**Kick-off: a camera drone for our aerial filming unit**

The aerial unit hires its camera drones and waits days for every repair. It wants a flat eight-rotor electric filming drone that it builds, flies and mends itself. We plan ten a year.

**Flight**
- Payload: 1.5 kg of gimbal and camera.
- Twelve minutes' hover with that payload, on 850 W average, which is what the field charger can replace.
- Our chargers serve 22.2 V six-cell lithium polymer packs.
- Full thrust of at least twice the take-off weight. Take-off mass up to 9 kg.

**Size, ready to fly**
- 1.6 m across the blade tips and 850 mm high, to go through the van's rear doors.

**Gimbal**
- It fixes with four M3 screws on an 88 mm circle.
- It takes 12 V at 1.5 A and an S.Bus signal through an M8 A-coded, three-pin cable plug.
- It needs 500 mm from its mounting face to the ground, and 600 mm between any landing gear to left and right.
- An 80° lens on the centre line, looking level ahead, must not see landing gear.

**Landing**
- Touchdown at 1 m/s with payload: count on 400 N up on one leg.
- Drifting landing: 120 N up and 84 N sideways on one leg. The 120 N may also come at the outermost point of ground contact.
- It must stand on a 20° slope without payload.

**Surroundings**
- Dry weather, grass and dust. Batteries and flight electronics stay covered.
- 2.4 GHz control, 868 MHz telemetry, satellite positioning and compass must work with the covers on.

**Safety and repair**
- The crew connects and cuts battery power with hands below the propellers and covers on.
- A short in one rotor's supply must leave the other seven running.
- A broken arm with its motor is changed without soldering.

**Design reasoning**

## Thrust, mass and twelve minutes

I budget 5.75 kg ready to fly. Aluminium plates and all the leads may bring that to 6.6 kg, so I size the rotors for 8.1 kg with payload.

Each rotor then lifts 8.1 × 9.81 / 8 = 9.9 N. A 343 mm propeller of 127 mm pitch gives about 20 N at 6,500 rpm for 0.4 N m. Hover therefore needs 6,500 × √(9.9/20) = 4,570 rpm and 0.2 N m.

The motor is a direct-drive outrunner of 350 rpm/V, or 0.027 N m per ampere, rated 0.4 N m and 0.5 N m peak. Full throttle at 22.2 V is 6,900 rpm, 0.45 N m and 22.5 N, so it is for bursts. Fresh packs, at 25.2 V, would push it to 0.56 N m, over the peak. The flight controller is therefore set, before the first flight, to hold the throttle to 23.4 V over the packs' voltage: 93% on fresh packs, for 0.5 N m, and no cap below 23.4 V. No reducer is needed. The 28 N that fresh packs would give uncapped is small for the motor's two 4 × 9 × 4 mm ball bearings.

Hover takes 8 × (95 W shaft + 8 W copper loss) + 25 W for electronics and gimbal = 850 W, before the motors' iron and bearing losses. At 850 W, twelve minutes use 170 Wh of the 222 Wh in two 5 Ah packs.

With rotor axes 550 mm from the centre, neighbours stand 421 mm apart and their tips clear by 78 mm. Spin alternates round the ring, so the torques cancel.

## Keeping the legs out of the picture

| Choice | Option | At the brief's limits | Verdict |
|---|---|---|---|
| Nose | Between two arms | No arm lies straight out to the side; the nearest are 22.5° off | Rejected |
| | On an arm | Two arms lie square to the view | Chosen |
| Legs | On the hub | 208 mm plates; legs must run out 196 mm a side before they may drop | Rejected |
| | On four diagonal arms | Struts 45° off the nose, 5° from the lens's edge; twice the brackets | Rejected |
| | On the two side arms | 698 mm between brackets | Chosen |
| Batteries | Under the hub | Take the gimbal's room | Rejected |
| | One pack on top | One plug carries 156 A; an XT90 takes 90 A | Rejected |
| | Two on top, fore and aft | 78 A each | Chosen |
| Arm tube | Aluminium, same sizes | 0.35 kg heavier in all | Rejected |
| | Carbon | 48 g plain, 91 g side | Chosen |

The price is one propeller straight ahead of the camera, above the arm plane.

## Landing sizes the side arms

A leg's 400 N acts 402 mm from the centre. The outer hub clamp ends at 101 mm, so the arm sees 400 × 0.301 = 120 N m. A 22 × 20 mm tube (331 mm³) would carry 363 MPa. A 22 × 18 mm tube (577 mm³) carries 208 MPa, so the side arms get the thicker wall. The other six see only 26 × 0.449 = 12 N m and stay at 22 × 20.

No arm tube is drilled. Split clamps hold each root at 57 and 98 mm. The outer one takes 400 × 345 / 41 = 3.4 kN. Its two M3 bolts at 1.2 N m give about 4 kN.

A landing on a skid's tip twists the arm with 120 N × 0.31 m = 37 N m. I estimate 55 N m of grip, to be tested.

## Struts that bend and come back

Each leg is an upside-down T: a 20 × 10 × 1.5 mm strut, splayed 2.5°, on a 620 mm skid of 20 × 10 × 1 mm. In a drifting landing 89 N acts across the strut, 547 mm below its lower bracket bolt. Over 230 mm³ that is 212 MPa. As the strut bows, the upward load adds to it: 212 / (1 − 116/698) = 254 MPa, with 698 N as the buckling load. When the 120 N comes at a skid's tip, 37 N m fore and aft on the 252 mm³ left at that bolt adds 148 MPa, which makes 402. 6061-T6 yields at about 275 MPa, so the struts are 7075-T6, at about 500. With a 1 mm wall they would see about 550.

Every bolt through a leg tube runs in a sleeve, so tightening nips the tube by 0.2 mm and no more. The strut stands on the skid, and touchdown passes by contact.

## Hub and motor mounts

Two 2 mm octagonal plates sandwich the root clamps, 30 mm apart. One half of each clamp is tapped, so its bolts stand upright and guide the rest. Aluminium plates also take clinch nuts, pressed dowels and tapped holes.

A notched bush in each tube end runs onto a dowel, which sets the arm's length and angle. At the motor, a milled saddle and cap grip the tube with six M2.5 screws.

## Power above, camera below

Packs lie on a carbon tray above the hub. Their sockets face down in the canopy's open ends, and the plugs end 65 mm below the propeller hubs. The distribution board is to give each rotor its own 30 A fuse. These fuses and the board's two converters aren't in the model yet, and need places on the board before release. There is no main fuse common to both packs, because its failure would drop the craft.

The eight speed controllers sit under the hub, where grass and dust would reach them, so each has a 1 mm ABS cap that its cable tie holds. The remote receiver on the front arm has one too. Phase leads run inside the tubes, and their plug, 14.6 mm across corners, passes the narrowest bush at 15 mm. Supply and signal leads rise through grommets. Each battery pair is twisted once to spare the compass.

Four M3 standoffs, 15 mm long, put the gimbal's face 4 mm below the ties round the controllers' caps. An M8 socket beside it carries 12 V and S.Bus.

The inertial unit rides on four 0.4 N/mm silicone balls: √(1,600 / 0.048) / 2π = 29 Hz, against 76 Hz from the rotors in hover.

## What each piece is made of

At ten a year I avoid costly tooling and keep outlines flat or prismatic.

| Pieces | Material | Process and what it asks |
|---|---|---|
| Hub plates, leg cheeks, gussets | 6061-T6 | Laser-cut 2 mm sheet; no bends; fitted holes drilled after |
| Tray | Carbon fibre | Routed from 2 mm plate; slot edges rounded for the straps |
| Clamp halves, mount saddle and cap | 6061-T6 | Milled; every face open to a cutter |
| Struts / skids | 7075-T6 / 6061-T6 | Sawn flat tube, cross-drilled in a jig |
| Propeller adapter | 7075-T6 | Turned; stud, pilot and seat in one chucking |
| Washers, spacers, crush sleeves | 6061-T6 | Turned |
| Tube bushes | ABS | Turned, notch milled |
| Canopy / its lugs | ABS | Vacuum-formed with draft / printed; cemented together |
| Controller and receiver caps | ABS | Printed, open side up |
| Sensor and top decks | Phenolic laminate | Routed; non-magnetic, passes radio |
| Distribution board | FR4 | Printed circuit board |
| Tape, battery pads | Foam | Cut from sheet |

Tubes, motors, propellers, controllers, avionics, packs, plugs and fasteners are bought.

## Building and mending

1. Bolt the tapped halves to the lower plate; drop on the upper halves and the upper plate with its board.
2. Slide each mount onto its tube and each arm into the hub, up to the dowels, then tighten.
3. Add controllers with their caps, legs, tray, the receiver with its cap, and packs.
4. Cement the canopy to its lugs in place.
5. Fit propellers, and plug in the packs last.

To change an arm, take off the canopy, packs and tray, pull its phase plug and loosen its clamps. On a side arm the leg comes off first.

## Against the brief

- Twelve minutes at 850 W with 1.5 kg: missed on paper at 8.1 kg, because the estimate has no slack on power and leaves out the motors' iron and bearing losses. Mass must come off, or a propeller or motor that wastes less be chosen, and the hover then be tested. The struts' 1.5 mm wall costs 0.08 kg, and the small caps and the leads' second sleeves 0.03 kg. To pay for them the tray is carbon, 0.06 kg lighter than aluminium, and the canopy 1 mm thick, 0.06 kg lighter than at 1.25 mm. Whatever the pack fuses below weigh must still come off elsewhere; the legs, 88 mm taller than the gimbal needs, could give 0.04 kg.
- Thrust: 180 / 79.5 N = 2.3 times weight, to be tested.
- Mass: 8.1 kg expected, to be weighed.
- Size: met, 1,443 mm across and 756 mm high.
- Pack voltage and gimbal screws: met, with six-cell 22.2 V packs and four M3 on an 88 mm circle.
- Gimbal supply: the three-pin M8 A socket takes 3 A against the 1.5 A needed, but the 12 V isn't shown until its converter is chosen and drawn.
- Gimbal room: met, 588 mm to the ground and 698 mm between legs.
- View: met; the skid tips leave 103°.
- 400 N touchdown: to be tested, once the tube maker's bending strength has been set against the side arm's 208 MPa. With a free foot the strut buckles at about 698 N (π² × 71,700 × 1,181 / 1,094²).
- Drifting landing: strut met, at 254 MPa with the load at mid-skid and 402 MPa with the 120 N at a skid's tip and the 84 N still acting, against a yield of 500. Arm grip to be tested.
- 20° slope: met at about 25°, with the centre of gravity taken 650 mm up.
- Covers: met, by the canopy for the packs and the electronics on the tray, and by their own caps for the speed controllers and the remote receiver. The controllers' heat in hover under their caps: to be tested. Radio and compass under the canopy: to be tested.
- Plugs below the propellers: met, by 65 mm, from below, with the canopy on.
- Short in one supply: one fuse per rotor, to be drawn and tested.
- Arm change without soldering: met, with a spare arm whose motor leads already carry their plug.

Weak spots I accept: motors open to rain; and a canopy that fits only its own hub.

Two more stay open. The side arms are weakest just outside the hub, and need a thicker wall if the tube's strength falls short. The whip antenna hangs 61 mm below the gimbal's face, 130 mm from the centre and 32° off the nose, where it may enter the picture; it must move behind the lens.

A short ahead of the branch fuses stops everything and can set the packs alight, so I can't accept it. Each battery lead wears a second sleeve of heat-shrink over its own insulation, and the board's poles are coated on both faces with neutral-cure silicone once they are soldered. That makes such a short less likely but doesn't break it, so the need is still missed: each pack must have a fuse at its own end that carries the full 156 A and melts only on a dead short. Its type has to be chosen against the current that a shorted pack gives, and a place and a fixing found for it between pack and canopy.

## Missing fuses and converters

The model that follows has no pack fuses, rotor fuses or converters, and that holds up the release.

design.py (build123d, millimetres) builds the pieces and their assembly, and ends with product, the parts list, where each made piece names the folder of its shop programs. Its other words: bodies: what moves as one, the first standing still; joins: how the copies of a body hold; joints: a tree, each at 0 in the pose drawn; cables: drawn only; order: each copy with the way it comes from, and how far; show: about six seconds of the product at work; in_place: wound, tied or threaded where it sits; carries: the load of its use; yearly: how many are made in a year; spec: the ratings, loads, sizes and flows of such a product; drives: what moves each axis; tools: tool points with their payload; balances: it walks, flies, swims or balances. Part 1 of 3:

FILE: design.py
"""Flat eight-rotor filming drone. The nose points to -y. Heights are measured from the plane of the arms unless a comment says otherwise."""
import math

from build123d import *


# ---- Layout
ARMS = 8
SECTOR = 360 / ARMS
MOTOR_R = 550  # hub centre to rotor axis
BLADE_ANGLES = [8, 44, 88, -44, -2, 52, 84, -51]
FRONT, RIGHT, LEFT, FRONT_LEFT = 0, 2, 6, 7  # the arms that carry something
SHEET = 2
M3_CLEAR, M25_CLEAR = 3.4, 2.7

# ---- Arms
TUBE_D, TUBE_BORE, SIDE_BORE = 22, 20, 18  # stock carbon tube, bought cut to length and left undrilled; the side arms carry the legs, on a thicker wall
TUBE_IN, TUBE_OUT = 48, 515  # its ends, from the hub centre
BUSH_FLANGE_D, BUSH_FLANGE, BUSH_NOSE, BUSH_L, BUSH_LEAD = 21.6, 4, 0.8, 5, 0.5  # guards the leads at each tube end
BUSH_SHANK, BUSH_BORE = 0.2, 3  # how much smaller than the tube's bore each is
BUSH_NOTCH, DOWEL_AT = (2.1, 3), 2  # a notch in each bush runs onto a dowel beyond the tube's end, which stops and clocks hub, arm and motor
DOWEL_D, DOWEL_L, ROOT_DOWEL_L, DOWEL_SEAT = 2, 6, 8, 1.98
CLAMP_W, CLAMP_H, CLAMP_T, CLAMP_CORNER = 38, 15, 6, 1  # one half, from the tube's axis
CLAMP_BOLTS, CLAMP_BOLT_L, CLAMP_GAP, CLAMP_LEAD = 30, 40, 0.2, 0.3  # each half stops short of the axis, so that the bolts squeeze the tube
CLAMP_THREAD, CLAMP_BOND = 6, 0.04  # one half of each pair is tapped, so that its bolts fix it to its plate and guide what follows; its seat has room for glue
CLAMP_AT = (57, 98)  # root clamps, from the hub centre

# ---- Hub
HUB_FLATS, HUB_CORNER = 208, 30  # octagonal plates
HUB_TOP = CLAMP_H + SHEET
GROMMET_AT, GROMMET_HOLE, GROMMET_BORE, GROMMET_D, GROMMET_LIP = 83, 20, 15, 25, 2  # lead ways between the arms
LOWER_OPENING, UPPER_OPENING, ARM_OPENING = 70, 54, 20
TRIM_WALL, TRIM_LAP = 1, 3  # rubber channel round the lower opening
GIMBAL_PCD = 88  # four M3 standoffs in clinch nuts bring the gimbal's face 4 below the controllers' ties
CONNECTOR_AT, CONNECTOR_HOLE = (-70, 110), 10.2  # the gimbal's supply and control
CLINCH_HOLE = 4.2  # drilled for M3 self-clinching nuts and standoffs
EAR_W = 16
ESC_AT, ESC = 71, (42, 23, 8)  # speed controllers, one under each arm
ESC_SLOT = (4, 2.5)
COVER_WALL = 1  # ABS caps over the speed controllers and the remote receiver
COVER_WAY, ESC_LEADS_AT = (14, 8), 3.5  # openings in a controller cap's ends, for the phase plug and, off centre, for the leads
TAPE = (36, 20, 1)
ESC_Z = -HUB_TOP - TAPE[2] - ESC[2] / 2
PHASE_PLUG, PHASE_NOSE = (12, 13.5, 5.5), (6, 12, 4.2)  # MR30, three poles; it passes through the bushes

# ---- Motor mount, about the rotor axis, x along the arm
SLEEVE_IN, SLEEVE_OUT, SLEEVE_WAIST, SLEEVE_H, SLEEVE_GAP = -71, -24, 25, 13, 0.3
SLEEVE_AT, SLEEVE_PITCH, SLEEVE_ROWS, BOSS_R = -51, 13, 27, 2.5  # three screws a side, each in a boss, all over the tube
SLEEVE_W, SLEEVE_THREAD, SLEEVE_DRILLED = SLEEVE_ROWS + 2 * BOSS_R, 8, 10.5
FLOOR_WINDOW = (22, 14)
GROOVE_END, GROOVE_BALL = -27, 6  # the half bore runs out round
FLANGE_T, FLANGE_W, FLANGE_IN, FLANGE_CORNER = 1.5, 35, -84, 4  # it stops short of the seat, which would hide it from the cutter
FLANGE_EAR_R, FLANGE_EAR_Y, FLANGE_EAR_HOLE = 3.5, 19, 3
TAIL_HOLE_D, TAIL_HOLES = 4.5, [(-78, -12), (-78, 12)]
CAP_OUT, CAP_EAR_R, CROWN_HOLES, CROWN_PITCH = -28, 3.25, 4, 8
SEAT_D, SEAT_T, SEAT_TOP, SEAT_BLEND = 44, 4, 2, 3
LOBE_R, LOBE_AT, LOBE_ANGLES, LOBE_HOLE = 4, 21, (-90, -45, 45, 90), 2.5
SEAT_HOLE, SEAT_VENT, SEAT_VENT_AT = 6, 8, 15
RIB_T, RIB_PITCH, RIB_END, RIB_LOW = 2, 9, 20.5, -11
RIB_SLOT_D, RIB_SLOT_H, RIB_SLOT_LOW, RIB_SLOT_X, RIB_SLOT_Y = 16, 5, -7.5, (-11, 8), 8.5

# ---- Motor, from its mounting face: outrunner 3515, 12 slots, 14 poles
MOTOR_D, MOTOR_H, MOTOR_PCD = 41, 34, 25  # four M3 on the standard 25 mm circle
BASE_D, BASE_FLOOR, BASE_RIM, BASE_TUBE_D, BASE_VENT = 40, 4.5, 10, 12, (18, 3)
STATOR_D, STACK, STACK_Z, SLOTS, TOOTH_W = 35, 15, 11, 12, 2.4
COIL_IN, COIL_OUT, COIL_OVER = 9.5, 15.5, 3
POLES, AIR_GAP, MAGNET_T = 14, 0.3, 1.6
CAN_Z, CAN_H, CAN_BORE = 10.5, 18, STATOR_D + 2 * (AIR_GAP + MAGNET_T)
BELL_RIM, BELL_UNDER, BELL_VENTS = 31, 29.5, 5
SHAFT_D, SHAFT_STUB = 4, 3
BEARING_D, BEARING_W, BEARING_RACE, BEARING_Z = 9, 4, 5.6, (2, 22)  # 684ZZ, its balls and cage left out

# ---- Propeller and its adapter, from the top of the bell
ADAPTER_D, ADAPTER_T, ADAPTER_PCD = 22, 6, 17
ADAPTER_HUB_D, PROP_SEAT, PILOT_D, PILOT_L = 12, 12, 5.95, 5  # for the standard 6 mm propeller bore
STUD_D, STUD_PITCH, STUD_TOP, RELIEF_D, RELIEF_L = 5, 0.8, 34, 3.8, 2
SOCKET_DEEP, EDGE = 6, 0.5  # blind hole for the motor's shaft; lead-in chamfers
PROP_D, PROP_PITCH, PROP_HUB_D, PROP_HUB_T, PROP_BORE = 343, 127, 16, 6, 6
PROP_ROOT_TWIST = {4: 0, 15: 12, 30: 21, 48: 22}  # further out the twist follows the pitch
BLADE = [(4, 13, 5.2), (15, 15, 4), (30, 20.5, 2.9), (48, 27, 2.5), (68, 32, 2.2), (90, 34.5, 2), (112, 33, 1.8), (132, 28.5, 1.6),
         (149, 22, 1.3), (161, 15, 1.1), (168, 8.5, 0.9), (PROP_D / 2, 3, 0.6)]  # radius, chord, thickness
WASHER_D, WASHER_TOP_D, WASHER_T, WASHER_RIM, WASHER_BORE = 13, 10, 3.5, 2, 5.3

# ---- Legs
LEG_AT, LEG_SPLAY, LEG_DROP = 375, 2.5, 620  # LEG_DROP: arm axis to the sole of the skid caps
LEG_W, LEG_D, LEG_WALL, STRUT_WALL = 10, 20, 1, 1.5  # the struts are thicker, for a drifting landing on a skid's tip
CHEEK_W, CHEEK_WAIST, CHEEK_TIP_R, CHEEK_CORNER, LEG_CLAMPS = 52, -24, 6, 2, 44
STRUT_TOP, STRUT_BOLTS = -22, (-32, -73)
SPACER_D, SPACER_L, SPACER_EDGE = LEG_W, CLAMP_H - LEG_D / 2, 0.3
CRUSH_HOLE, CRUSH_D, NIP = 5, 4.9, 0.2  # every bolt through a leg tube has a sleeve, which lets it nip the tube and no more
SPIGOT_L, CRUSH_L = (LEG_D - NIP) / 2, LEG_W - NIP
SKID_L, SKID_TIE_AT = 620, 280  # the front half mirrors the rear
SKID_CAP_WALL, SKID_CAP_L, SKID_CAP_GRIP = 1, 12, 0.4  # the cap is stretched by its grip
SKID_Z = -LEG_DROP + SKID_CAP_WALL + LEG_D / 2
GUSSET_SKID, GUSSET_STRUT, GUSSET_R = 56, (22, 48), 8  # bolts about the skid's axis
ARM_Z = LEG_DROP * math.cos(math.radians(LEG_SPLAY)) + LEG_W / 2 * math.sin(math.radians(LEG_SPLAY))  # above the floor

# ---- Canopy
CANOPY_W, CANOPY_L, CANOPY_RIM, CANOPY_TOP = 240, 368, -23, 136
CANOPY_SIDE_R, CANOPY_CORNER, CANOPY_EDGE, CANOPY_DRAFT, CANOPY_WALL = 1800, 52, 33, 7, 1
NOTCH_W = 26
LUG_Y, LUG_W, LUG_H, LUG_REACH, LUG_BACK = 62, 28, 10, 10, 5  # cemented inside the skirt
PEG_AT, PEG_D, PEG_TIP, PEG_SHANK, PEG_L, PEG_HOLE = 10, 6, 1.5, 2.5, 7.5, 6.3  # each lug's tapered peg centres the canopy before the screws meet it
INSERT_D, INSERT_L, LUG_MOUTH = 4, 5, 0.8
THUMB_L, THUMB_THREAD, THUMB_NECK = 12, 4.5, 2.2  # captive: undone, its neck hangs in a tapped hole of the lower plate

# ---- Under the canopy
BOARD_D, BOARD_T, BOARD_PCD, STANDOFF_L = 104, 2, 68, 8  # distribution board
BOARD_TOP = CLAMP_H + STANDOFF_L + BOARD_T
OUTLET_R, POWER_ANGLE, SIGNAL_ANGLE = 45, 19, 33.5  # each arm's two sockets on the board
BATTERY_PADS, BATTERY_HOLE, XT90_PITCH, XT30_PITCH = 14, 4.2, 11, 5  # the four battery pads stand in a square
XT30, XT30_NOSE, XT30_GRIP = (5.2, 10.2, 10), (3.8, 8.8, 6), 8
SIGNAL, SIGNAL_NOSE, SIGNAL_GRIP, SIGNAL_PITCH = (4.5, 7.9, 6), (3.3, 6.6, 4.5), 3, 2  # JST PH, 3 ways; the avionics' plugs, of 3 or 4 ways, all have this size
CONTROL, CONTROL_NOSE, CONTROL_AT = (4.5, 25.9, 6), (3.3, 24.6, 4.5), 28.5  # JST PH, 12 ways
GIMBAL_OUTLET_AT, GIMBAL_SOCKET, GIMBAL_NOSE = 37.5, (5.75, 9.9, 7), (4.1, 8.3, 5)  # JST XH, 3 ways, for the gimbal's 12 V: no throttle plug mates with it
TWIST_X, TWIST_Y, TWIST_D, TWIST_STEPS = 9, (88, 28), 6.5, 6  # each pair of battery leads makes one turn beside the centre line, so that its field cancels at the compass
PLUG_TIGHT = 0.05  # every plug's nose is this much larger than its socket
PILLAR_R, PILLAR_L, DECK_PILLAR_L = 102, 45, 50
TRAY_Z = HUB_TOP + PILLAR_L
TRAY_TOP = TRAY_Z + SHEET
TRAY, TRAY_CORNER, TRAY_LEAD_HOLE = (156, 266), 10, (32, 9)
TRAY_WINDOWS = [(0, 100, 58, 34), (0, -100, 58, 34), (-57, 47, 26, 36), (57, 47, 26, 36), (-57, -47, 26, 36), (0, 0, 34, 30),
                (-57, 0, 26, 38), (57, 0, 26, 38),
                *((x, y, 22, 32) for x in (-59, 59) for y in (-100, 100))]
PACK, PACK_AT, PACK_LEADS, PAD = (145, 49, 46), 100, 20, (140, 46, 5)
STRAP_AT, STRAP_W, STRAP_T = 56, 20, 1.2
XT90, XT90_NOSE, XT90_GRIP, XT90_FLANGE, XT90_BOLTS, XT90_CUP = (11.5, 22.5, 18), (9, 20, 11), 14, (13, 42, 4), 33, 6
XT90_AT, XT90_EAR_W, XT90_EAR_TIP, XT90_EAR_ROOT = (45, 126), 24, 23, 37  # the battery sockets face down in the canopy's open ends, where a hand pulls the plugs with the canopy on
DAMPER_D, DAMPER_H, DAMPER_WALL, DAMPER_NECK, DAMPER_BORE, DAMPER_LIP = 12, 10, 0.6, 5, 3, (8, 1)
DAMPER_GRID, SENSOR_DECK = (52, 34), (64, 46)
TOP_DECK, TOP_DECK_AT, TOP_DECK_GRID, DECK_CORNER = (82, 52), -48, (70, 36), 6
IMU, CONTROLLER, RECEIVER, RADIO, GPS = (41, 30, 26), (54, 39, 15), (47, 25, 14), (25, 42, 10), (50, 14)
CONTROLLER_AT, RECEIVER_AT, RADIO_AT = (0, 54), (0, -48), (58, -48)
CONTROL_PORT, DATA_PORTS = (0, 2), [(x, 12) for x in (-20, -10, 0, 10, 20)]  # on the flight controller

# ---- Gimbal standoff, M3 x 15 + 6
GIMBAL_M = 3  # both threads, major diameter
GIMBAL_PITCH = 0.5  # thread pitch
GIMBAL_L = 15  # length of the hexagon, the height that it gives
GIMBAL_STUD = 6  # stud length
GIMBAL_AF = 5.5  # width across flats
GIMBAL_DEPTH = 6  # female thread depth

# ---- Gimbal connector, an M8 A panel socket
CONNECTOR_SPOTS = [(1.472, 0.85), (-1.472, 0.85), (-0.0, -1.7)]  # contacts' places, x and y
CONNECTOR_PIND = 1  # pin diameter of the plug
CONNECTOR_KEYS = [90]  # keyways round the insert, only indicated
CONNECTOR_RIBS = []  # ribs round the insert in place of keyways (B), only indicated
CONNECTOR_KEYW = 0.9  # width of keyway or rib, only indicated
CONNECTOR_MATE = 8  # inner thread, which takes the screw of a cable plug with pins, pitch 1 mm
CONNECTOR_CORE = 5.4  # insert diameter
CONNECTOR_DEEP = 7  # depth of the room for the plug
CONNECTOR_THREAD = 10  # thread in the panel
CONNECTOR_FACE = 8  # front end above the seat
CONNECTOR_TAIL = 7  # housing behind the seat
CONNECTOR_CUP = 3  # length of the solder ends
CONNECTOR_L = 18  # length overall
CONNECTOR_FLANGE = 13  # flange diameter
CONNECTOR_FZ = -2  # where the flange begins
CONNECTOR_FT = 2  # flange thickness
CONNECTOR_NUT = 12  # nut across flats
CONNECTOR_NZ = 2  # where the nut begins
CONNECTOR_NUTT = 2.5  # nut thickness

# ---- Small things outside
ANTENNA_AT, ANTENNA_L, ANTENNA_STUD = (70, -110), 76, 7
REMOTE_AT, REMOTE, WHISKER = 326, (26, 7, TUBE_D), 28  # remote receiver beside the front arm
BAND_AT, BAND_W, BAND_T = 272, 11, 0.5
LAMP_AT, LAMP = 132, (18, 15, TUBE_D)  # status lamp under the left arm
ARM_TIES = (210, 312)
TIE_W, TIE_T, TIE_HEAD = 2.5, 1, (4.7, 3.6, 5)

UP = (Align.CENTER, Align.CENTER, Align.MIN)
DOWN = (Align.CENTER, Align.CENTER, Align.MAX)


def polar(r, angle):
    return r * math.cos(math.radians(angle)), r * math.sin(math.radians(angle))


def ring(pcd, count=4, start=45):
    return [polar(pcd / 2, start + k * 360 / count) for k in range(count)]


def grid(size, centre=(0, 0)):
    return [(centre[0] + i * size[0] / 2, centre[1] + j * size[1] / 2) for i in (-1, 1) for j in (-1, 1)]


SLEEVE_SCREWS = [(SLEEVE_AT + k * SLEEVE_PITCH, side * SLEEVE_ROWS / 2) for side in (-1, 1) for k in (-1, 0, 1)]
FLANGE_EARS = grid((2 * SLEEVE_PITCH, 2 * FLANGE_EAR_Y), (SLEEVE_AT, 0))
CROWN = [(SLEEVE_AT + (k - (CROWN_HOLES - 1) / 2) * CROWN_PITCH, 0) for k in range(CROWN_HOLES)]
MOUNT_DOWEL, ROOT_DOWELS = TUBE_OUT + DOWEL_AT - MOTOR_R, ring(2 * (TUBE_IN - DOWEL_AT), ARMS, -90)
PILLARS = [polar(PILLAR_R, a + b * SECTOR / 2) for a in (-90, 90) for b in (-1, 1)]
LEAD_WAYS = ring(2 * GROMMET_AT, ARMS, SECTOR / 2)
GIMBAL_NUTS, BOARD_POSTS = ring(GIMBAL_PCD, start=SECTOR / 2), ring(BOARD_PCD)
STRUT_HOLES = [polar(-z, LEG_SPLAY - 90) for z in STRUT_BOLTS]
GUSSET_HOLES = [(-GUSSET_SKID / 2, 0), (GUSSET_SKID / 2, 0), *((0, z) for z in GUSSET_STRUT)]
SLOPE = math.tan(math.radians(CANOPY_DRAFT))
LUG_R = CANOPY_SIDE_R - (-CLAMP_H - CANOPY_RIM) * SLOPE - CANOPY_WALL * math.hypot(1, SLOPE) - LUG_REACH - LUG_W ** 2 / (8 * CANOPY_SIDE_R)
LUG_TURN = math.degrees(math.asin(LUG_Y / LUG_R))
LUGS = [Rot(0, 0, a) * Pos(CANOPY_W / 2 - CANOPY_SIDE_R, 0) * Rot(0, 0, s * LUG_TURN) * Pos(LUG_R, 0) for a in (0, 180) for s in (-1, 1)]
CANOPY_SCREWS, PEGS = ([tuple((lug * Pos(0, y)).position)[:2] for lug in LUGS] for y in (0, PEG_AT))


def turned(profile):
    """A body of revolution about z, from its (radius, height) corners."""
    with BuildPart() as body:
        with BuildSketch(Plane.XZ):
            Polygon(*profile, align=None)
        revolve(axis=Axis.Z)
    return body.part


# ================================================================ Arms and hub

def arm_tube(bore):
    """Along x, from the hub centre."""
    with BuildPart() as tube:
        with BuildSketch(Plane.YZ.offset(TUBE_IN)):
            Circle(TUBE_D / 2)
            Circle(bore / 2, mode=Mode.SUBTRACT)
        extrude(amount=TUBE_OUT - TUBE_IN)
    return tube.part


def make_arm_tube():
    return arm_tube(TUBE_BORE)


def make_side_arm_tube():
    return arm_tube(SIDE_BORE)


def tube_bush(tube_bore):
    """Its shoulder lies on z = 0, its notch toward +x. A tube's two bushes are glued in with their notches in line."""
    bore, shank, flange, c = (tube_bore - BUSH_BORE) / 2, (tube_bore - BUSH_SHANK) / 2, BUSH_FLANGE_D / 2, BUSH_LEAD
    with BuildPart() as bush:
        add(turned([(bore, c - BUSH_FLANGE), (bore + c, -BUSH_FLANGE), (flange - BUSH_NOSE, -BUSH_FLANGE), (flange, BUSH_NOSE - BUSH_FLANGE), (flange, 0),
                    (shank, 0), (shank, BUSH_L - c), (shank - c, BUSH_L), (bore + c, BUSH_L), (bore, BUSH_L - c)]))
        with Locations((0, 0, -BUSH_FLANGE)):
            Box(TUBE_D, *BUSH_NOTCH, align=(Align.MIN, Align.CENTER, Align.MIN), mode=Mode.SUBTRACT)
    return bush.part


def make_tube_bush():
    return tube_bush(TUBE_BORE)


def make_side_tube_bush():
    return tube_bush(SIDE_BORE)


def clamp_outline(seat):
    with BuildSketch() as outline:
        with Locations((0, -(CLAMP_H + CLAMP_GAP) / 2)):
            RectangleRounded(CLAMP_W, CLAMP_H - CLAMP_GAP, CLAMP_CORNER)
        Circle(seat / 2, mode=Mode.SUBTRACT)
    return outline.sketch


def clamp_half(seat, thread=0):
    """The tube lies along z, the half on its -y side."""
    with BuildPart() as clamp:
        extrude(clamp_outline(seat), amount=CLAMP_T / 2, both=True)
        for d, depth in ((3, CLAMP_H), (M3_CLEAR, CLAMP_H - thread)):
            with BuildSketch(Plane.XZ):
                with GridLocations(CLAMP_BOLTS, 0, 2, 1):
                    Circle(d / 2)
            extrude(amount=depth, mode=Mode.SUBTRACT)
    return clamp.part


def make_clamp_half():
    return clamp_half(TUBE_D)


def make_tapped_clamp_half():
    return clamp_half(TUBE_D + CLAMP_BOND, CLAMP_THREAD)


def plate(outline):
    with BuildPart() as sheet:
        extrude(outline, amount=SHEET)
    return sheet.part


def hub_outline(ears=()):
    """What both hub plates share: the octagon, the clamp bolts' holes and the grommets' holes."""
    with BuildSketch() as bolts:
        with Locations(*grid((CLAMP_AT[1] - CLAMP_AT[0], CLAMP_BOLTS), (sum(CLAMP_AT) / 2, 0))):
            Circle(M3_CLEAR / 2)
    with BuildSketch() as outline:
        RegularPolygon(HUB_FLATS / 2, ARMS, major_radius=False, rotation=SECTOR / 2)
        fillet(outline.vertices(), HUB_CORNER)
        for x, y in ears:
            SlotCenterPoint((0.8 * x, 0.8 * y), (x, y), EAR_W)
        with PolarLocations(0, ARMS):
            add(bolts.sketch, mode=Mode.SUBTRACT)
        with Locations(*LEAD_WAYS):
            Circle(GROMMET_HOLE / 2, mode=Mode.SUBTRACT)
    return outline.sketch


def make_lower_hub_plate():
    with BuildSketch() as outline:
        add(hub_outline([*CANOPY_SCREWS, *PEGS, ANTENNA_AT, CONNECTOR_AT]))
        Circle(LOWER_OPENING / 2, mode=Mode.SUBTRACT)  # the phase leads come down through it
        with Locations(*CANOPY_SCREWS):
            Circle(3 / 2, mode=Mode.SUBTRACT)  # M3
        with Locations(*PEGS):
            Circle(PEG_HOLE / 2, mode=Mode.SUBTRACT)
        with Locations(*ROOT_DOWELS):
            Circle(DOWEL_SEAT / 2, mode=Mode.SUBTRACT)
        with Locations(CONNECTOR_AT):
            Circle(CONNECTOR_HOLE / 2, mode=Mode.SUBTRACT)
        with Locations(*GIMBAL_NUTS):
            Circle(CLINCH_HOLE / 2, mode=Mode.SUBTRACT)
        with Locations(ANTENNA_AT):
            Circle(6.5 / 2, mode=Mode.SUBTRACT)  # SMA bulkhead size
        with PolarLocations(ESC_AT, ARMS), GridLocations(0, ESC[1] + 2 * COVER_WALL + TIE_T, 1, 2):
            RectangleRounded(*ESC_SLOT, 0.5, mode=Mode.SUBTRACT)
    return plate(outline.sketch)


def make_upper_hub_plate():
    with BuildSketch() as ear:
        add(between(-XT90_EAR_TIP, XT90_EAR_ROOT, XT90_EAR_W, DECK_CORNER))
        RectangleRounded(XT90[1] + 0.5, XT90[0] + 0.5, 0.5, mode=Mode.SUBTRACT)  # XT90 panel socket
        with GridLocations(XT90_BOLTS, 0, 2, 1):
            Circle(M3_CLEAR / 2, mode=Mode.SUBTRACT)
    with BuildSketch() as outline:
        add(hub_outline())
        with PolarLocations(0, 2), Locations(XT90_AT):
            add(ear.sketch, rotation=-90)
        Circle(UPPER_OPENING / 2, mode=Mode.SUBTRACT)
        with PolarLocations(sum(CLAMP_AT) / 2, ARMS):
            Circle(ARM_OPENING / 2, mode=Mode.SUBTRACT)
        with Locations(*PILLARS):
            Circle(M3_CLEAR / 2, mode=Mode.SUBTRACT)
        with Locations(*BOARD_POSTS):
            Circle(CLINCH_HOLE / 2, mode=Mode.SUBTRACT)
    return plate(outline.sketch)


def make_battery_tray():
    with BuildSketch() as outline:
        RectangleRounded(*TRAY, TRAY_CORNER)
        for x, y, length, width in TRAY_WINDOWS:
            with Locations((x, y)):
                RectangleRounded(length, width, DECK_CORNER, mode=Mode.SUBTRACT)
        with GridLocations(2 * STRAP_AT, 2 * PACK_AT, 2, 2), GridLocations(0, PACK[1] + STRAP_T, 1, 2):
            RectangleRounded(STRAP_W + 2, 3, 1, mode=Mode.SUBTRACT)
        with GridLocations(0, 2 * CONTROL_AT, 1, 2):
            SlotOverall(*TRAY_LEAD_HOLE, mode=Mode.SUBTRACT)
        with Locations(*grid(DAMPER_GRID)):
            Circle(DAMPER_NECK / 2, mode=Mode.SUBTRACT)
        with Locations(*PILLARS, *grid(TOP_DECK_GRID, (0, TOP_DECK_AT))):
            Circle(M3_CLEAR / 2, mode=Mode.SUBTRACT)
    return plate(outline.sketch)


def deck(size, holes, d):
    with BuildSketch() as outline:
        RectangleRounded(*size, DECK_CORNER)
        with Locations(*grid(holes)):
            Circle(d / 2, mode=Mode.SUBTRACT)
    return plate(outline.sketch)


def make_sensor_deck():
    return deck(SENSOR_DECK, DAMPER_GRID, DAMPER_NECK)


def make_top_deck():
    return deck(TOP_DECK, TOP_DECK_GRID, M3_CLEAR)


def make_distribution_board():
    with BuildPart() as board:
        with BuildSketch():
            Circle(BOARD_D / 2)
            with Locations(*BOARD_POSTS):
                Circle(3.2 / 2, mode=Mode.SUBTRACT)
            with GridLocations(BATTERY_PADS, BATTERY_PADS, 2, 2):
                Circle(BATTERY_HOLE / 2, mode=Mode.SUBTRACT)
            with PolarLocations(OUTLET_R, ARMS, POWER_ANGLE), GridLocations(0, XT30_PITCH, 1, 2):
                Circle(1.8 / 2, mode=Mode.SUBTRACT)  # XT30 pins
        extrude(amount=BOARD_T)
    return board.part


def make_foam_tape():
    with BuildPart() as tape:
        with BuildSketch():
            RectangleRounded(*TAPE[:2], 2)
        extrude(amount=TAPE[2])
    return tape.part


def make_battery_pad():
    x, y = PILLARS[-1]
    with BuildPart() as pad:
        with BuildSketch():
            RectangleRounded(*PAD[:2], 3)
            with Locations((x, y - PACK_AT), (-x, y - PACK_AT)):
                Circle(4, mode=Mode.SUBTRACT)  # round the heads of the pillar screws
        extrude(amount=PAD[2])
    return pad.part


# ================================================================ Motor mount

def between(x0, x1, width, corner=0):
    """A rectangle from x0 to x1 about the arm's axis, with its hub-side corners rounded."""
    with BuildSketch() as outline:
        with Locations(((x0 + x1) / 2, 0)):
            Rectangle(x1 - x0, width)
        if corner:
            fillet(outline.vertices().group_by(Axis.X)[0], corner)
    return outline.sketch


def lobed(x0, x1, width, places, r, corner=0):
    """The same, with round lobes blended into its sides."""
    with BuildSketch() as outline:
        add(between(x0, x1, width, corner))
        with Locations(*places):
            Circle(r)
        fillet([v for v in outline.vertices() if abs(abs(v.Y) - width / 2) < 0.01 and any(abs(v.X - x) < r + 0.01 for x, _ in places)], SEAT_BLEND)
    return outline.sketch


def sleeve_outline(end):
    return lobed(SLEEVE_IN, end, SLEEVE_WAIST, SLEEVE_SCREWS, BOSS_R)


def saddle_outline():
    """From the last boss on, the sleeve has the width of the seat's neck."""
    return sleeve_outline(SLEEVE_OUT) + between(SLEEVE_AT + SLEEVE_PITCH, SLEEVE_OUT, SLEEVE_W)


def flange_outline():
    return lobed(FLANGE_IN, SLEEVE_OUT, FLANGE_W, FLANGE_EARS, FLANGE_EAR_R, FLANGE_CORNER)


def crown_outline():
    return lobed(SLEEVE_IN, CAP_OUT, SLEEVE_ROWS, SLEEVE_SCREWS, CAP_EAR_R)


def seat_outline(back=GROOVE_END):
    with BuildSketch() as outline:
        Circle(SEAT_D / 2)
        with Locations((back / 2, 0)):
            Rectangle(-back, SLEEVE_W)
        with Locations(*(polar(LOBE_AT, a) for a in LOBE_ANGLES)):
            Circle(LOBE_R)
        fillet([v for v in outline.vertices() if abs(math.hypot(v.X, v.Y) - SEAT_D / 2) < 0.01 and abs(v.Y) > 1], SEAT_BLEND)
    return outline.sketch


def rib_outline():
    """Both ribs, blended into the end of the sleeve."""
    with BuildSketch() as outline:
        with Locations((SLEEVE_OUT - 1, 0)):
            Rectangle(2, SLEEVE_W)
        with Locations(((SLEEVE_OUT + RIB_END) / 2, 0)), GridLocations(0, RIB_PITCH, 1, 2):
            Rectangle(RIB_END - SLEEVE_OUT, RIB_T)
        fillet([v for v in outline.vertices() if abs(v.X - SLEEVE_OUT) < 0.01 and abs(v.Y) < RIB_PITCH], SEAT_BLEND)
    return outline.sketch


def make_mount_saddle():
    with BuildPart() as saddle:
        with BuildSketch(Plane.XY.offset(RIB_LOW)):
            add(rib_outline())
        extrude(amount=SEAT_TOP - SEAT_T - RIB_LOW)
        with BuildSketch(Plane.XY.offset(RIB_SLOT_LOW)):
            with Locations((sum(RIB_SLOT_X) / 2, 0)), GridLocations(0, 2 * RIB_SLOT_Y, 1, 2):
                SlotCenterToCenter(RIB_SLOT_X[1] - RIB_SLOT_X[0], RIB_SLOT_D)
        extrude(amount=RIB_SLOT_H, mode=Mode.SUBTRACT)
        with BuildSketch(Plane.XY.offset(-SLEEVE_H)):
            add(flange_outline())
            with Locations(*TAIL_HOLES):
                Circle(TAIL_HOLE_D / 2, mode=Mode.SUBTRACT)
            with Locations(*FLANGE_EARS):
                Circle(FLANGE_EAR_HOLE / 2, mode=Mode.SUBTRACT)
        extrude(amount=FLANGE_T)
        with BuildSketch(Plane.XY.offset(-SLEEVE_H)):
            add(saddle_outline())
        extrude(amount=SLEEVE_H - SLEEVE_GAP)
        with BuildSketch(Plane.XY.offset(SEAT_TOP)):
            add(seat_outline())
            Circle(SEAT_HOLE / 2, mode=Mode.SUBTRACT)
            for places, d in ((ring(MOTOR_PCD), M3_CLEAR), (ring(2 * SEAT_VENT_AT, 2, 90), SEAT_VENT), ([polar(LOBE_AT, a) for a in LOBE_ANGLES], LOBE_HOLE)):
                with Locations(*places):
                    Circle(d / 2, mode=Mode.SUBTRACT)
        extrude(amount=-SEAT_T)
        with BuildSketch() as groove:
            Polygon((FLANGE_IN, 0), (GROOVE_END, 0), (GROOVE_END, TUBE_D / 2), (FLANGE_IN, TUBE_D / 2), align=None)
            fillet(groove.vertices().group_by(Axis.X)[-1].sort_by(Axis.Y)[-1], GROOVE_BALL)
        revolve(axis=Axis.X, mode=Mode.SUBTRACT)
        with Locations(*((x, y, -SLEEVE_GAP) for x, y in SLEEVE_SCREWS)):
            Cylinder(2.5 / 2, SLEEVE_THREAD, align=DOWN, mode=Mode.SUBTRACT)  # M2.5
            Cylinder(2.05 / 2, SLEEVE_DRILLED, align=DOWN, mode=Mode.SUBTRACT)
        with BuildSketch():
            with Locations((SLEEVE_AT, 0)):
                SlotOverall(*FLOOR_WINDOW)
            with Locations((MOUNT_DOWEL, 0)):
                Circle(DOWEL_SEAT / 2)
        extrude(amount=-SLEEVE_H, mode=Mode.SUBTRACT)
    return saddle.part


def make_mount_cap():
    with BuildPart() as cap:
        with BuildSketch(Plane.XY.offset(SLEEVE_GAP)):
            add(sleeve_outline(CAP_OUT))
        extrude(amount=SLEEVE_H - SLEEVE_GAP)
        with BuildSketch(Plane.XY.offset(SLEEVE_H)):
            add(crown_outline())
        extrude(amount=-FLANGE_T)
        with BuildSketch(Plane.YZ):
            Circle(TUBE_D / 2)
        extrude(amount=SLEEVE_IN, mode=Mode.SUBTRACT)
        for places, d in ((SLEEVE_SCREWS, M25_CLEAR), (CROWN, M3_CLEAR)):
            with Locations(*places):
                Cylinder(d / 2, SLEEVE_H, align=UP, mode=Mode.SUBTRACT)
    return cap.part


# ================================================================ Motor (one bought unit) and propeller

def make_motor_base():
    r, tube, seat, top = BASE_D / 2, BASE_TUBE_D / 2, BEARING_D / 2, BEARING_Z[1] + BEARING_W
    with BuildPart() as base:
        add(turned([(seat, 0), (r - 2.5, 0), (r, 2.5), (r, BASE_RIM), (r - 1.3, BASE_RIM), (r - 1.3, BASE_FLOOR), (tube + 1, BASE_FLOOR),
                    (tube + 1, STACK_Z), (tube, STACK_Z), (tube, top), (seat, top), (seat, BEARING_Z[1]), (seat - 0.7, BEARING_Z[1]),
                    (seat - 0.7, BEARING_Z[0] + BEARING_W), (seat, BEARING_Z[0] + BEARING_W)]))
        with Locations((0, 0, BASE_FLOOR)), PolarLocations(r, 4):
            Box(10, *BASE_VENT, align=UP, mode=Mode.SUBTRACT)  # air inlets; the leads leave by the one toward the hub
        with Locations(*ring(MOTOR_PCD)):
            Cylinder(3 / 2, BASE_FLOOR, align=UP, mode=Mode.SUBTRACT)  # M3
    return base.part


def make_motor_stator():
    with BuildPart() as stator:
        with BuildSketch(Plane.XY.offset(STACK_Z)):
            Circle(STATOR_D / 2)
            Circle(COIL_OUT + 0.7, mode=Mode.SUBTRACT)
            with PolarLocations(STATOR_D / 2, SLOTS, 180 / SLOTS):
                Rectangle(5, 2, mode=Mode.SUBTRACT)  # slot openings
            with PolarLocations((COIL_IN + COIL_OUT) / 2, SLOTS):
                Rectangle(COIL_OUT - COIL_IN + 2, TOOTH_W)
            Circle(COIL_IN - 0.3)
            Circle(BASE_TUBE_D / 2, mode=Mode.SUBTRACT)
        extrude(amount=STACK)
    return stator.part


def make_motor_winding():
    with BuildPart() as coil:
        for r in (COIL_IN, COIL_OUT):
            with BuildSketch(Plane.YZ.offset(r)):
                SlotOverall(STACK + 2 * COIL_OVER, 2 * r * math.tan(math.pi / SLOTS) - 0.4, rotation=90)
        loft(ruled=True)
        Box(STATOR_D, TOOTH_W, STACK, mode=Mode.SUBTRACT)
    with BuildPart() as winding:
        with BuildSketch(Plane.XY.offset(BASE_FLOOR + 0.5)):  # the coils' links and the ends of the three phases
            Circle(COIL_OUT - 0.5)
            Circle(COIL_OUT - 3, mode=Mode.SUBTRACT)
        extrude(amount=STACK_Z - BASE_FLOOR - 2)
        with Locations((0, 0, STACK_Z + STACK / 2)), PolarLocations(0, SLOTS):
            add(coil.part)
    return winding.part


def make_motor_outer_ring():
    r, shield = BEARING_D / 2, BEARING_RACE / 2 + 0.05
    return turned([(shield, 0.3), (r - 0.6, 0.3), (r - 0.6, 0), (r, 0), (r, BEARING_W), (r - 0.6, BEARING_W), (r - 0.6, BEARING_W - 0.3), (shield, BEARING_W - 0.3)])


def make_motor_inner_ring():
    return sleeve(BEARING_RACE, SHAFT_D, BEARING_W)


def make_motor_shaft():
    r, top, clip = SHAFT_D / 2, MOTOR_H + SHAFT_STUB, BEARING_Z[0]
    return turned([(0, 0.5), (r, 0.5), (r, clip - 0.6), (1.6, clip - 0.6), (1.6, clip), (r, clip), (r, top - EDGE), (r - EDGE, top), (0, top)])


def make_motor_circlip():
    with BuildPart() as clip:
        with BuildSketch(Plane.XY.offset(BEARING_Z[0])):  # DIN 6799, 3.2
            Circle(7 / 2)
            Circle(3.2 / 2, mode=Mode.SUBTRACT)
            Rectangle(7, 2.7, align=(Align.MIN, Align.CENTER), mode=Mode.SUBTRACT)
        extrude(amount=-0.6)
    return clip.part


def make_motor_can():
    r, bore = MOTOR_D / 2, CAN_BORE / 2
    return turned([(bore, CAN_Z), (r, CAN_Z), (r, CAN_Z + CAN_H), (bore, CAN_Z + CAN_H)])


def make_motor_magnets():
    with BuildPart() as magnets:
        with BuildSketch(Plane.XY.offset(STACK_Z)):
            Circle(CAN_BORE / 2 - 0.3)
            Circle(CAN_BORE / 2 - MAGNET_T, mode=Mode.SUBTRACT)
            with PolarLocations(CAN_BORE / 2, POLES):
                Rectangle(3 * MAGNET_T, 1.8, mode=Mode.SUBTRACT)
        extrude(amount=STACK)
        with Locations((0, 0, STACK_Z)):
            add(sleeve(CAN_BORE, CAN_BORE - 0.6, STACK))  # the resin that they are bedded in
    return magnets.part


def make_motor_bell():
    r, bore, joint, race = MOTOR_D / 2, CAN_BORE / 2, CAN_Z + CAN_H, BEARING_Z[1] + BEARING_W
    with BuildPart() as bell:
        add(turned([(SHAFT_D / 2, race), (BEARING_RACE / 2, race), (5, race + 1.5), (5, BELL_UNDER), (bore - 1.2, BELL_UNDER), (bore - 1.2, joint - 1),
                    (bore, joint - 1), (bore, joint), (r, joint), (r, BELL_RIM), (ADAPTER_D / 2 + 1, MOTOR_H), (SHAFT_D / 2, MOTOR_H)]))
        with BuildSketch(Plane.XY.offset(BELL_UNDER)) as vents:
            with PolarLocations(15, BELL_VENTS):
                Trapezoid(15, 6, 62, rotation=90)
            fillet(vents.vertices(), 1.8)
        extrude(amount=MOTOR_H - BELL_UNDER, mode=Mode.SUBTRACT)
        with Locations(*((x, y, MOTOR_H) for x, y in ring(ADAPTER_PCD))):
            Cylinder(2.5 / 2, MOTOR_H - BELL_UNDER, align=DOWN, mode=Mode.SUBTRACT)  # M2.5
    return bell.part


PILOT_TOP = PROP_SEAT + PILOT_L
ADAPTER_PROFILE = [(STUD_D / 2 - EDGE, STUD_TOP), (STUD_D / 2, STUD_TOP - EDGE), (STUD_D / 2, PILOT_TOP + RELIEF_L), (RELIEF_D / 2, PILOT_TOP + RELIEF_L),
                   (RELIEF_D / 2, PILOT_TOP), (PILOT_D / 2 - EDGE, PILOT_TOP), (PILOT_D / 2, PILOT_TOP - EDGE), (PILOT_D / 2, PROP_SEAT),
                   (ADAPTER_HUB_D / 2, PROP_SEAT), (ADAPTER_HUB_D / 2, ADAPTER_T), (ADAPTER_D / 2 - 0.2, ADAPTER_T), (ADAPTER_D / 2, ADAPTER_T - 0.2), (ADAPTER_D / 2, 0)]


def make_propeller_adapter():
    pilot = SHAFT_D / 2 + 0.01
    with BuildPart() as adapter:
        add(turned([(0, STUD_TOP), *ADAPTER_PROFILE, (pilot + EDGE, 0), (pilot, EDGE), (pilot, SOCKET_DEEP), (0, SOCKET_DEEP + 1.2)]))
        with Locations(*ring(ADAPTER_PCD)):
            Cylinder(M25_CLEAR / 2, ADAPTER_T, align=UP, mode=Mode.SUBTRACT)
    return adapter.part


def make_propeller_washer():
    bore = WASHER_BORE / 2
    return turned([(bore, 0), (WASHER_D / 2, 0), (WASHER_D / 2, WASHER_RIM), (WASHER_TOP_D / 2, WASHER_T), (bore, WASHER_T)])


def propeller(hand):
    """hand: 1 turns anticlockwise seen from above, -1 clockwise."""
    with BuildPart() as blade:
        for r, chord, thick in BLADE:
            twist = PROP_ROOT_TWIST.get(r, math.degrees(math.atan(PROP_PITCH / (2 * math.pi * r))))
            camber = 0.05 * chord * min(twist / 7, 1) * (r > PROP_HUB_D)
            foil = [(hand * c * chord / 2, s * thick / 2 * (1 + 0.3 * c * (r > PROP_HUB_D)) + camber * (0.5 - c * c)) for c, s in ring(2, 12, 0)]
            with BuildSketch(Plane((r, 0, PROP_HUB_T / 2), x_dir=(0, *polar(1, hand * twist)), z_dir=(1, 0, 0))):
                with BuildLine():
                    for side, way in ((foil[:7], 1), (foil[6:] + foil[:1], -1)):  # back and face
                        Spline(*side, tangents=((0, way), (0, -way)), tangent_scalars=(0.5, 0.5))
                make_face()
        loft()
    with BuildPart() as prop:
        Cylinder(PROP_HUB_D / 2, PROP_HUB_T, align=UP)
        with PolarLocations(0, 2):
            add(blade.part)
        Cylinder(PROP_BORE / 2, PROP_HUB_T, align=UP, mode=Mode.SUBTRACT)
    return prop.part


def make_propeller_ccw():
    return propeller(1)


def make_propeller_cw():
    return propeller(-1)


# ================================================================ Legs

def make_leg_cheek():
    """Drawn upright: y is height, the arm's axis lies along x."""
    x, y = STRUT_HOLES[-1]
    with BuildSketch() as outline:
        with BuildLine():
            tip = CenterArc((x, y), CHEEK_TIP_R, 200, 140)
            Polyline(tip @ 1, (CHEEK_W / 2, CHEEK_WAIST), (CHEEK_W / 2, CLAMP_W / 2), (-CHEEK_W / 2, CLAMP_W / 2), (-CHEEK_W / 2, CHEEK_WAIST), tip @ 0)
        make_face()
        fillet(outline.vertices().group_by(Axis.Y)[-1], CHEEK_CORNER)
        with Locations(*grid((LEG_CLAMPS, CLAMP_BOLTS)), *STRUT_HOLES):
            Circle(M3_CLEAR / 2, mode=Mode.SUBTRACT)
    return plate(outline.sketch)


STRUT_END = SKID_Z + LEG_D / 2


def make_strut():
    with BuildPart() as strut:
        with BuildSketch(Plane.XY.offset(STRUT_END)):
            Rectangle(LEG_W, LEG_D)
            Rectangle(LEG_W - 2 * STRUT_WALL, LEG_D - 2 * STRUT_WALL, mode=Mode.SUBTRACT)
        extrude(amount=STRUT_TOP - STRUT_END)
        with Locations(*((0, 0, z) for z in STRUT_BOLTS)):
            Cylinder(CRUSH_HOLE / 2, LEG_D, rotation=(90, 0, 0), mode=Mode.SUBTRACT)
        with Locations(*((0, 0, SKID_Z + z) for z in GUSSET_STRUT)):
            Cylinder(CRUSH_HOLE / 2, LEG_W, rotation=(0, 90, 0), mode=Mode.SUBTRACT)
    return strut.part


def make_skid():
    with BuildPart() as skid:
        with BuildSketch(Plane.XZ):
            Rectangle(LEG_W, LEG_D)
            Rectangle(LEG_W - 2 * LEG_WALL, LEG_D - 2 * LEG_WALL, mode=Mode.SUBTRACT)
        extrude(amount=SKID_L / 2, both=True)
        with GridLocations(0, GUSSET_SKID, 1, 2):
            Cylinder(CRUSH_HOLE / 2, LEG_W, rotation=(0, 90, 0), mode=Mode.SUBTRACT)
    return skid.part


def make_skid_gusset():
    with BuildSketch() as outline:
        Polygon(*GUSSET_HOLES[:2], GUSSET_HOLES[-1], align=None)
        offset(amount=GUSSET_R)
        with Locations(*GUSSET_HOLES):
            Circle(M3_CLEAR / 2, mode=Mode.SUBTRACT)
    return plate(outline.sketch)


def spigot(top):
    """The end of a crush sleeve, with its lead-in."""
    return [(CRUSH_D / 2 - SPACER_EDGE, top), (CRUSH_D / 2, top - SPACER_EDGE)]


SPACER_PROFILE = [*spigot(SPACER_L + SPIGOT_L), (CRUSH_D / 2, SPACER_L), (SPACER_D / 2, SPACER_L)]


def make_strut_spacer():
    """Its collar lies between cheek and strut; the spigots of a pair meet inside the strut."""
    return turned([(M3_CLEAR / 2, 0), (M3_CLEAR / 2, SPACER_L + SPIGOT_L), *SPACER_PROFILE, (SPACER_D / 2, 0)])


def make_crush_sleeve():
    return turned([(M3_CLEAR / 2, 0), (M3_CLEAR / 2, CRUSH_L), *spigot(CRUSH_L), (CRUSH_D / 2, 0)])


def make_skid_cap():
    """Its floor lies on z = 0, against the end of the skid."""
    with BuildPart() as cap:
        with BuildSketch(Plane.XY.offset(SKID_CAP_WALL)):
            RectangleRounded(LEG_W + 2 * SKID_CAP_WALL, LEG_D + 2 * SKID_CAP_WALL, SKID_CAP_WALL)
        extrude(amount=-SKID_CAP_L)
        Box(LEG_W - SKID_CAP_GRIP, LEG_D - SKID_CAP_GRIP, SKID_CAP_L, align=DOWN, mode=Mode.SUBTRACT)
    return cap.part


# ================================================================ Canopy

def canopy_body(wall=0, below=0):
    """The solid under the canopy's skin, or under a face `wall` inside it, carried on `below` the rim."""
    inset = wall * math.hypot(1, SLOPE) - below * SLOPE
    with BuildPart() as body:
        with BuildSketch(Plane.XY.offset(CANOPY_RIM - below)) as rim:
            Rectangle(2 * CANOPY_W, CANOPY_L - 2 * inset)
            for side in (-1, 1):
                with Locations((side * (CANOPY_SIDE_R - CANOPY_W / 2), 0)):
                    Circle(CANOPY_SIDE_R - inset, mode=Mode.INTERSECT)
            fillet([v for v in rim.vertices() if abs(v.Y) > 1], CANOPY_CORNER - inset)
        extrude(amount=CANOPY_TOP - wall - CANOPY_RIM + below)
        draft(body.faces().filter_by(Axis.Z, reverse=True), Plane.XY.offset(CANOPY_RIM - below), CANOPY_DRAFT)
        fillet(body.faces().sort_by(Axis.Z)[-1].edges(), CANOPY_EDGE - wall)
    return body.part


def make_canopy():
    with BuildPart() as canopy:
        add(canopy_body())
        add(canopy_body(CANOPY_WALL, 1), mode=Mode.SUBTRACT)
        for k in range(ARMS // 2):
            with BuildSketch(Plane.YZ.rotated((0, 0, k * SECTOR))):
                with Locations((0, CANOPY_RIM)):
                    SlotCenterToCenter(-2 * CANOPY_RIM, NOTCH_W, rotation=90)
            extrude(amount=CANOPY_L, both=True, mode=Mode.SUBTRACT)
    return canopy.part


def make_canopy_lug():
    """The thumb screw comes up along z; the +x face leans with the skirt. The insert goes in from above, so that the screw draws it onto its shoulder."""
    with BuildPart() as lug:
        with BuildSketch(Plane.XZ):
            Polygon((-LUG_BACK, 0), (LUG_REACH, 0), (LUG_REACH - LUG_H * SLOPE, LUG_H), (-LUG_BACK, LUG_H), align=None)
        extrude(amount=LUG_W / 2, both=True)
        with Locations((0, PEG_AT)):
            add(turned([(0, 0), (PEG_D / 2, 0), (PEG_D / 2, -PEG_SHANK), (PEG_TIP / 2, -PEG_L), (0, -PEG_L)]))
        r, shoulder = M3_CLEAR / 2, LUG_H - INSERT_L
        add(turned([(0, 0), (r + LUG_MOUTH, 0), (r, LUG_MOUTH), (r, shoulder), (INSERT_D / 2, shoulder), (INSERT_D / 2, LUG_H), (0, LUG_H)]), mode=Mode.SUBTRACT)
    return lug.part


# ================================================================ Small caps

def make_controller_cap():
    """Hangs under the hub plate, whose lower face is z = 0; x points out along the arm."""
    with BuildPart() as cap:
        for wall, mode in ((COVER_WALL, Mode.ADD), (0, Mode.SUBTRACT)):
            with BuildSketch(Plane.YZ):
                add(wrapped(ESC[1] + 2 * wall, TAPE[2] + ESC[2] + wall, 1.5 + wall))
            extrude(amount=ESC[0] / 2 + wall, both=True, mode=mode)
        for x, y in ((-ESC[0] / 2, 0), (ESC[0] / 2, ESC_LEADS_AT)):
            with Locations((x, y, 0)):
                Box(3 * COVER_WALL, *COVER_WAY, align=DOWN, mode=Mode.SUBTRACT)
        with Locations((CLAMP_AT[0] - ESC_AT, 0, 0)):
            Box(7, CLAMP_W, 3.5, align=DOWN, mode=Mode.SUBTRACT)  # round the heads of two clamp bolts
    return cap.part


def make_receiver_cap():
    """Goes over the remote receiver from the -y side of an arm that lies along x."""
    length, deep, height = REMOTE
    back, inward = -TUBE_D / 2 - deep, (Align.CENTER, Align.MIN, Align.CENTER)
    with BuildPart() as cap:
        with Locations((0, back - COVER_WALL, 0)):
            Box(length + 2 * COVER_WALL, deep + 8, height + 2 * COVER_WALL, align=inward)
        fillet(cap.edges().filter_by(Axis.X).group_by(Axis.Y)[0], 2)
        with Locations((0, back, 0)):
            Box(length, TUBE_D, height, align=inward, mode=Mode.SUBTRACT)
        Cylinder(TUBE_D / 2, 2 * length, rotation=(0, 90, 0), mode=Mode.SUBTRACT)
        with Locations((0, 0, height / 2 + 2), (0, 0, -height / 2 - 2)):
            Box(TIE_W + 0.5, 2 * TUBE_D, 8, mode=Mode.SUBTRACT)  # the tie lies in these slots
        with Locations((length / 4, 0, -height / 2)):
            Box(2, TUBE_D + deep + 2, 3, mode=Mode.SUBTRACT)  # wire aerial
        with Locations((-length / 2, 0, 4)):
            Box(3, TUBE_D + 2 * deep, 4, mode=Mode.SUBTRACT)  # lead
    return cap.part


# ================================================================ Bought electrics

def case(size, corner=2, edge=0.8):
    """A rounded box that stands on z = 0."""
    with BuildPart() as box:
        with BuildSketch():
            RectangleRounded(*size[:2], corner)
        extrude(amount=size[2])
        fillet(box.faces().sort_by(Axis.Z)[-1].edges(), edge)
    return box.part


def keyed(size):
    """The outline of a connector: two corners at its +y end are cut off, so that it mates one way only."""
    with BuildSketch() as outline:
        Rectangle(*size[:2])
        chamfer(outline.vertices().group_by(Axis.Y)[-1], size[0] / 4)
    return outline.sketch


def socket(size, nose):
    with BuildPart() as body:
        extrude(keyed(size), amount=size[2])
        with BuildSketch(Plane.XY.offset(size[2])):
            add(keyed(nose))
        extrude(amount=-nose[2], mode=Mode.SUBTRACT)
    return body.part


def plug(size, nose, grip):
    """Its shoulder lies on z = 0, its nose points down."""
    with BuildPart() as body:
        extrude(keyed(size), amount=grip)
        extrude(keyed([side + PLUG_TIGHT for side in nose[:2]]), amount=-nose[2])
    return body.part


def with_ports(size, ports):
    """A cased unit with sockets, (place, nose), in its lid."""
    with BuildPart() as unit:
        add(case(size))
        for (x, y), nose in ports:
            with BuildSketch(Plane((x, y, size[2]), x_dir=(0, 1, 0), z_dir=(0, 0, 1))):
                add(keyed(nose))
            extrude(amount=-nose[2], mode=Mode.SUBTRACT)
    return unit.part


def make_speed_controller():
    """About its centre; the phase socket faces -x, the supply and signal leads leave at +x."""
    with BuildPart() as esc:
        with BuildSketch(Plane.YZ):
            RectangleRounded(*ESC[1:], 1.5)
        extrude(amount=ESC[0] / 2, both=True)
        with BuildSketch(Plane((-ESC[0] / 2, 0, 0), x_dir=(0, 0, 1), z_dir=(-1, 0, 0))):
            add(keyed(PHASE_NOSE[::-1]))
        extrude(amount=-PHASE_NOSE[0], mode=Mode.SUBTRACT)
    return esc.part


def make_phase_plug():
    return plug(PHASE_PLUG[::-1], PHASE_NOSE[::-1], PHASE_PLUG[0])


def make_power_socket():
    return socket(XT30, XT30_NOSE)


def make_power_plug():
    return plug(XT30, XT30_NOSE, XT30_GRIP)


def make_signal_socket():
    return socket(SIGNAL, SIGNAL_NOSE)


def make_signal_plug():
    return plug(SIGNAL, SIGNAL_NOSE, SIGNAL_GRIP)


def make_gimbal_socket():
    return socket(GIMBAL_SOCKET, GIMBAL_NOSE)


def make_gimbal_plug():
    return plug(GIMBAL_SOCKET, GIMBAL_NOSE, SIGNAL_GRIP)


def make_control_socket():
    return socket(CONTROL, CONTROL_NOSE)


def make_control_plug():
    return plug(CONTROL, CONTROL_NOSE, SIGNAL_GRIP)


def make_battery_socket():
    """The plate lies under z = 0. The socket goes through it from the board's side, on its leads."""
    with BuildPart() as body:
        add(socket(XT90, XT90_NOSE))
        extrude(keyed(XT90), amount=-SHEET)
        with BuildSketch(Plane.XY.offset(-SHEET)):
            SlotOverall(XT90_FLANGE[1], XT90_FLANGE[0], rotation=90)
            with GridLocations(0, XT90_BOLTS, 1, 2):
                Circle(3 / 2, mode=Mode.SUBTRACT)  # moulded-in M3 nuts
        extrude(amount=-XT90_FLANGE[2])
        with Locations((0, 0, -SHEET - XT90_FLANGE[2])), GridLocations(0, XT90_PITCH, 1, 2):
            Cylinder(3.5, XT90_CUP, align=DOWN)  # sleeved solder cups
    return body.part


def make_connector_shell():
    with BuildPart() as shell:
        with Locations((0, 0, -CONNECTOR_TAIL)):
            Cylinder(CONNECTOR_THREAD / 2, CONNECTOR_TAIL + CONNECTOR_FACE, align=(Align.CENTER, Align.CENTER, Align.MIN))
        with Locations((0, 0, CONNECTOR_FZ)):
            Cylinder(CONNECTOR_FLANGE / 2, CONNECTOR_FT, align=(Align.CENTER, Align.CENTER, Align.MIN))
        chamfer(shell.faces().sort_by(Axis.Z)[-1].edges(), 0.4)
        Cylinder(CONNECTOR_MATE / 2, 3 * CONNECTOR_L, mode=Mode.SUBTRACT)
    return shell.part

def make_connector_insert():
    with BuildPart() as insert:
        with Locations((0, 0, -CONNECTOR_TAIL)):
            Cylinder(CONNECTOR_MATE / 2 - 0.03, CONNECTOR_TAIL + CONNECTOR_FACE - CONNECTOR_DEEP, align=(Align.CENTER, Align.CENTER, Align.MIN))
            Cylinder(CONNECTOR_CORE / 2, CONNECTOR_TAIL + CONNECTOR_FACE - 0.5, align=(Align.CENTER, Align.CENTER, Align.MIN))
        for turn in CONNECTOR_KEYS:  # keyways of the coding
            with Locations(Location((0, 0, CONNECTOR_FACE), (0, 0, turn)) * Location((CONNECTOR_CORE / 2, 0, 0))):
                Box(0.7, CONNECTOR_KEYW, 2 * CONNECTOR_DEEP, mode=Mode.SUBTRACT)
        for turn in CONNECTOR_RIBS:  # coding B has a rib instead, so that no A plug enters
            with Locations(Location((0, 0, CONNECTOR_FACE - 0.5 - CONNECTOR_DEEP / 2), (0, 0, turn)) * Location((CONNECTOR_CORE / 2, 0, 0))):
                Box(1.2, CONNECTOR_KEYW, CONNECTOR_DEEP)
        with Locations(*CONNECTOR_SPOTS):
            Cylinder(CONNECTOR_PIND / 2 + 0.23, 3 * CONNECTOR_L, mode=Mode.SUBTRACT)
    return insert.part


def make_connector_contacts():
    with BuildPart() as contacts:
        with BuildSketch(Plane.XY.offset(-CONNECTOR_TAIL - CONNECTOR_CUP)):
            with Locations(*CONNECTOR_SPOTS):
                Circle(CONNECTOR_PIND / 2 + 0.2)
        extrude(amount=CONNECTOR_L - 0.8)
        for z, depth in ((CONNECTOR_FACE - 0.8, -CONNECTOR_DEEP), (-CONNECTOR_TAIL - CONNECTOR_CUP, CONNECTOR_CUP - 0.8)):  # for the plug's pins, and for the solder
            with BuildSketch(Plane.XY.offset(z)):
                with Locations(*CONNECTOR_SPOTS):
                    Circle(CONNECTOR_PIND / 2 + 0.02)
            extrude(amount=depth, mode=Mode.SUBTRACT)
    return contacts.part


def make_connector_nut():
    with BuildPart() as nut:
        with BuildSketch(Plane.XY.offset(CONNECTOR_NZ)):
            RegularPolygon(CONNECTOR_NUT / 2, 6, major_radius=False)
            Circle(CONNECTOR_THREAD / 2 + 0.04, mode=Mode.SUBTRACT)
        extrude(amount=CONNECTOR_NUTT)
    return nut.part


def make_battery_plug():
    return plug(XT90, XT90_NOSE, XT90_GRIP)


def make_battery_pack():
    with BuildPart() as pack:
        Box(*PACK, align=UP)
        fillet(pack.edges(), 2)
    return pack.part


def make_flight_controller():
    return with_ports(CONTROLLER, [(CONTROL_PORT, CONTROL_NOSE), *((at, SIGNAL_NOSE) for at in DATA_PORTS)])


def make_inertial_unit():
    return case(IMU)


def make_radio_receiver():
    return with_ports(RECEIVER, [((0, 0), SIGNAL_NOSE)])


def make_data_radio():
    return case(RADIO)


def make_satellite_receiver():
    with BuildPart() as puck:
        Cylinder(GPS[0] / 2, GPS[1], align=UP)
        fillet(puck.faces().sort_by(Axis.Z)[-1].edges(), 5)
    return puck.part


def make_whip_antenna():
    """Hangs from z = 0; its bulkhead stud points up."""
    knee = -0.65 * ANTENNA_L
    return turned([(0, ANTENNA_STUD), (3, ANTENNA_STUD), (3, 0), (4.5, 0), (4.5, -10), (1.2, -18), (1.2, knee), (1.8, knee - 3), (1.8, 1 - ANTENNA_L), (0.8, -ANTENNA_L), (0, -ANTENNA_L)])


def on_tube(size):
    """A small case on the -y side of an arm that lies along x, with a hollow back for the tube."""
    with BuildPart() as unit:
        with Locations((0, -TUBE_D / 2 - size[1] / 2 + 0.5, 0)):
            Box(size[0], size[1] + 1, size[2])
        fillet(unit.edges().filter_by(Axis.X).group_by(Axis.Y)[0], 2)
        Cylinder(TUBE_D / 2, size[0], rotation=(0, 90, 0), mode=Mode.SUBTRACT)
    return unit.part


def make_remote_receiver():
    with BuildPart() as unit:
        add(on_tube(REMOTE))
        with Locations((REMOTE[0] / 4, -(TUBE_D + REMOTE[1]) / 2, -REMOTE[2] / 2)):
            Cylinder(0.6, WHISKER, align=DOWN)  # wire aerial
    return unit.part


def make_status_lamp():
    return on_tube(LAMP)


# ================================================================ Ties and straps: each lies round x

def band(bundle, width, thick, head=None, height=0):
    """Drawn tight round the outline `bundle`, (y, z); head, height: where a cable tie's head sits."""
    with BuildPart() as loop:
        with BuildSketch(Plane.YZ):
            offset(bundle, amount=thick)
            add(bundle, mode=Mode.SUBTRACT)
        extrude(amount=width / 2, both=True)
        if head:
            with Locations((0, head + TIE_HEAD[1] / 2, height)):
                Box(*TIE_HEAD)
    return loop.part


def tube_and(size):
    """An arm with a small case beside it."""
    with BuildSketch() as bundle:
        Circle(TUBE_D / 2)
        Rectangle(TUBE_D / 2 + size[1], TUBE_D, align=(Align.MAX, Align.CENTER))
        fillet(bundle.vertices().group_by(Axis.X)[0], 2)
    return bundle.sketch


def make_arm_tie():
    return band(Circle(TUBE_D / 2), TIE_W, TIE_T, TUBE_D / 2)


def make_remote_tie():
    return band(tube_and((REMOTE[0], REMOTE[1] + COVER_WALL)), TIE_W, TIE_T, TUBE_D / 2)


def make_lamp_strap():
    return band(tube_and(LAMP), LAMP[0] - 2, STRAP_T)
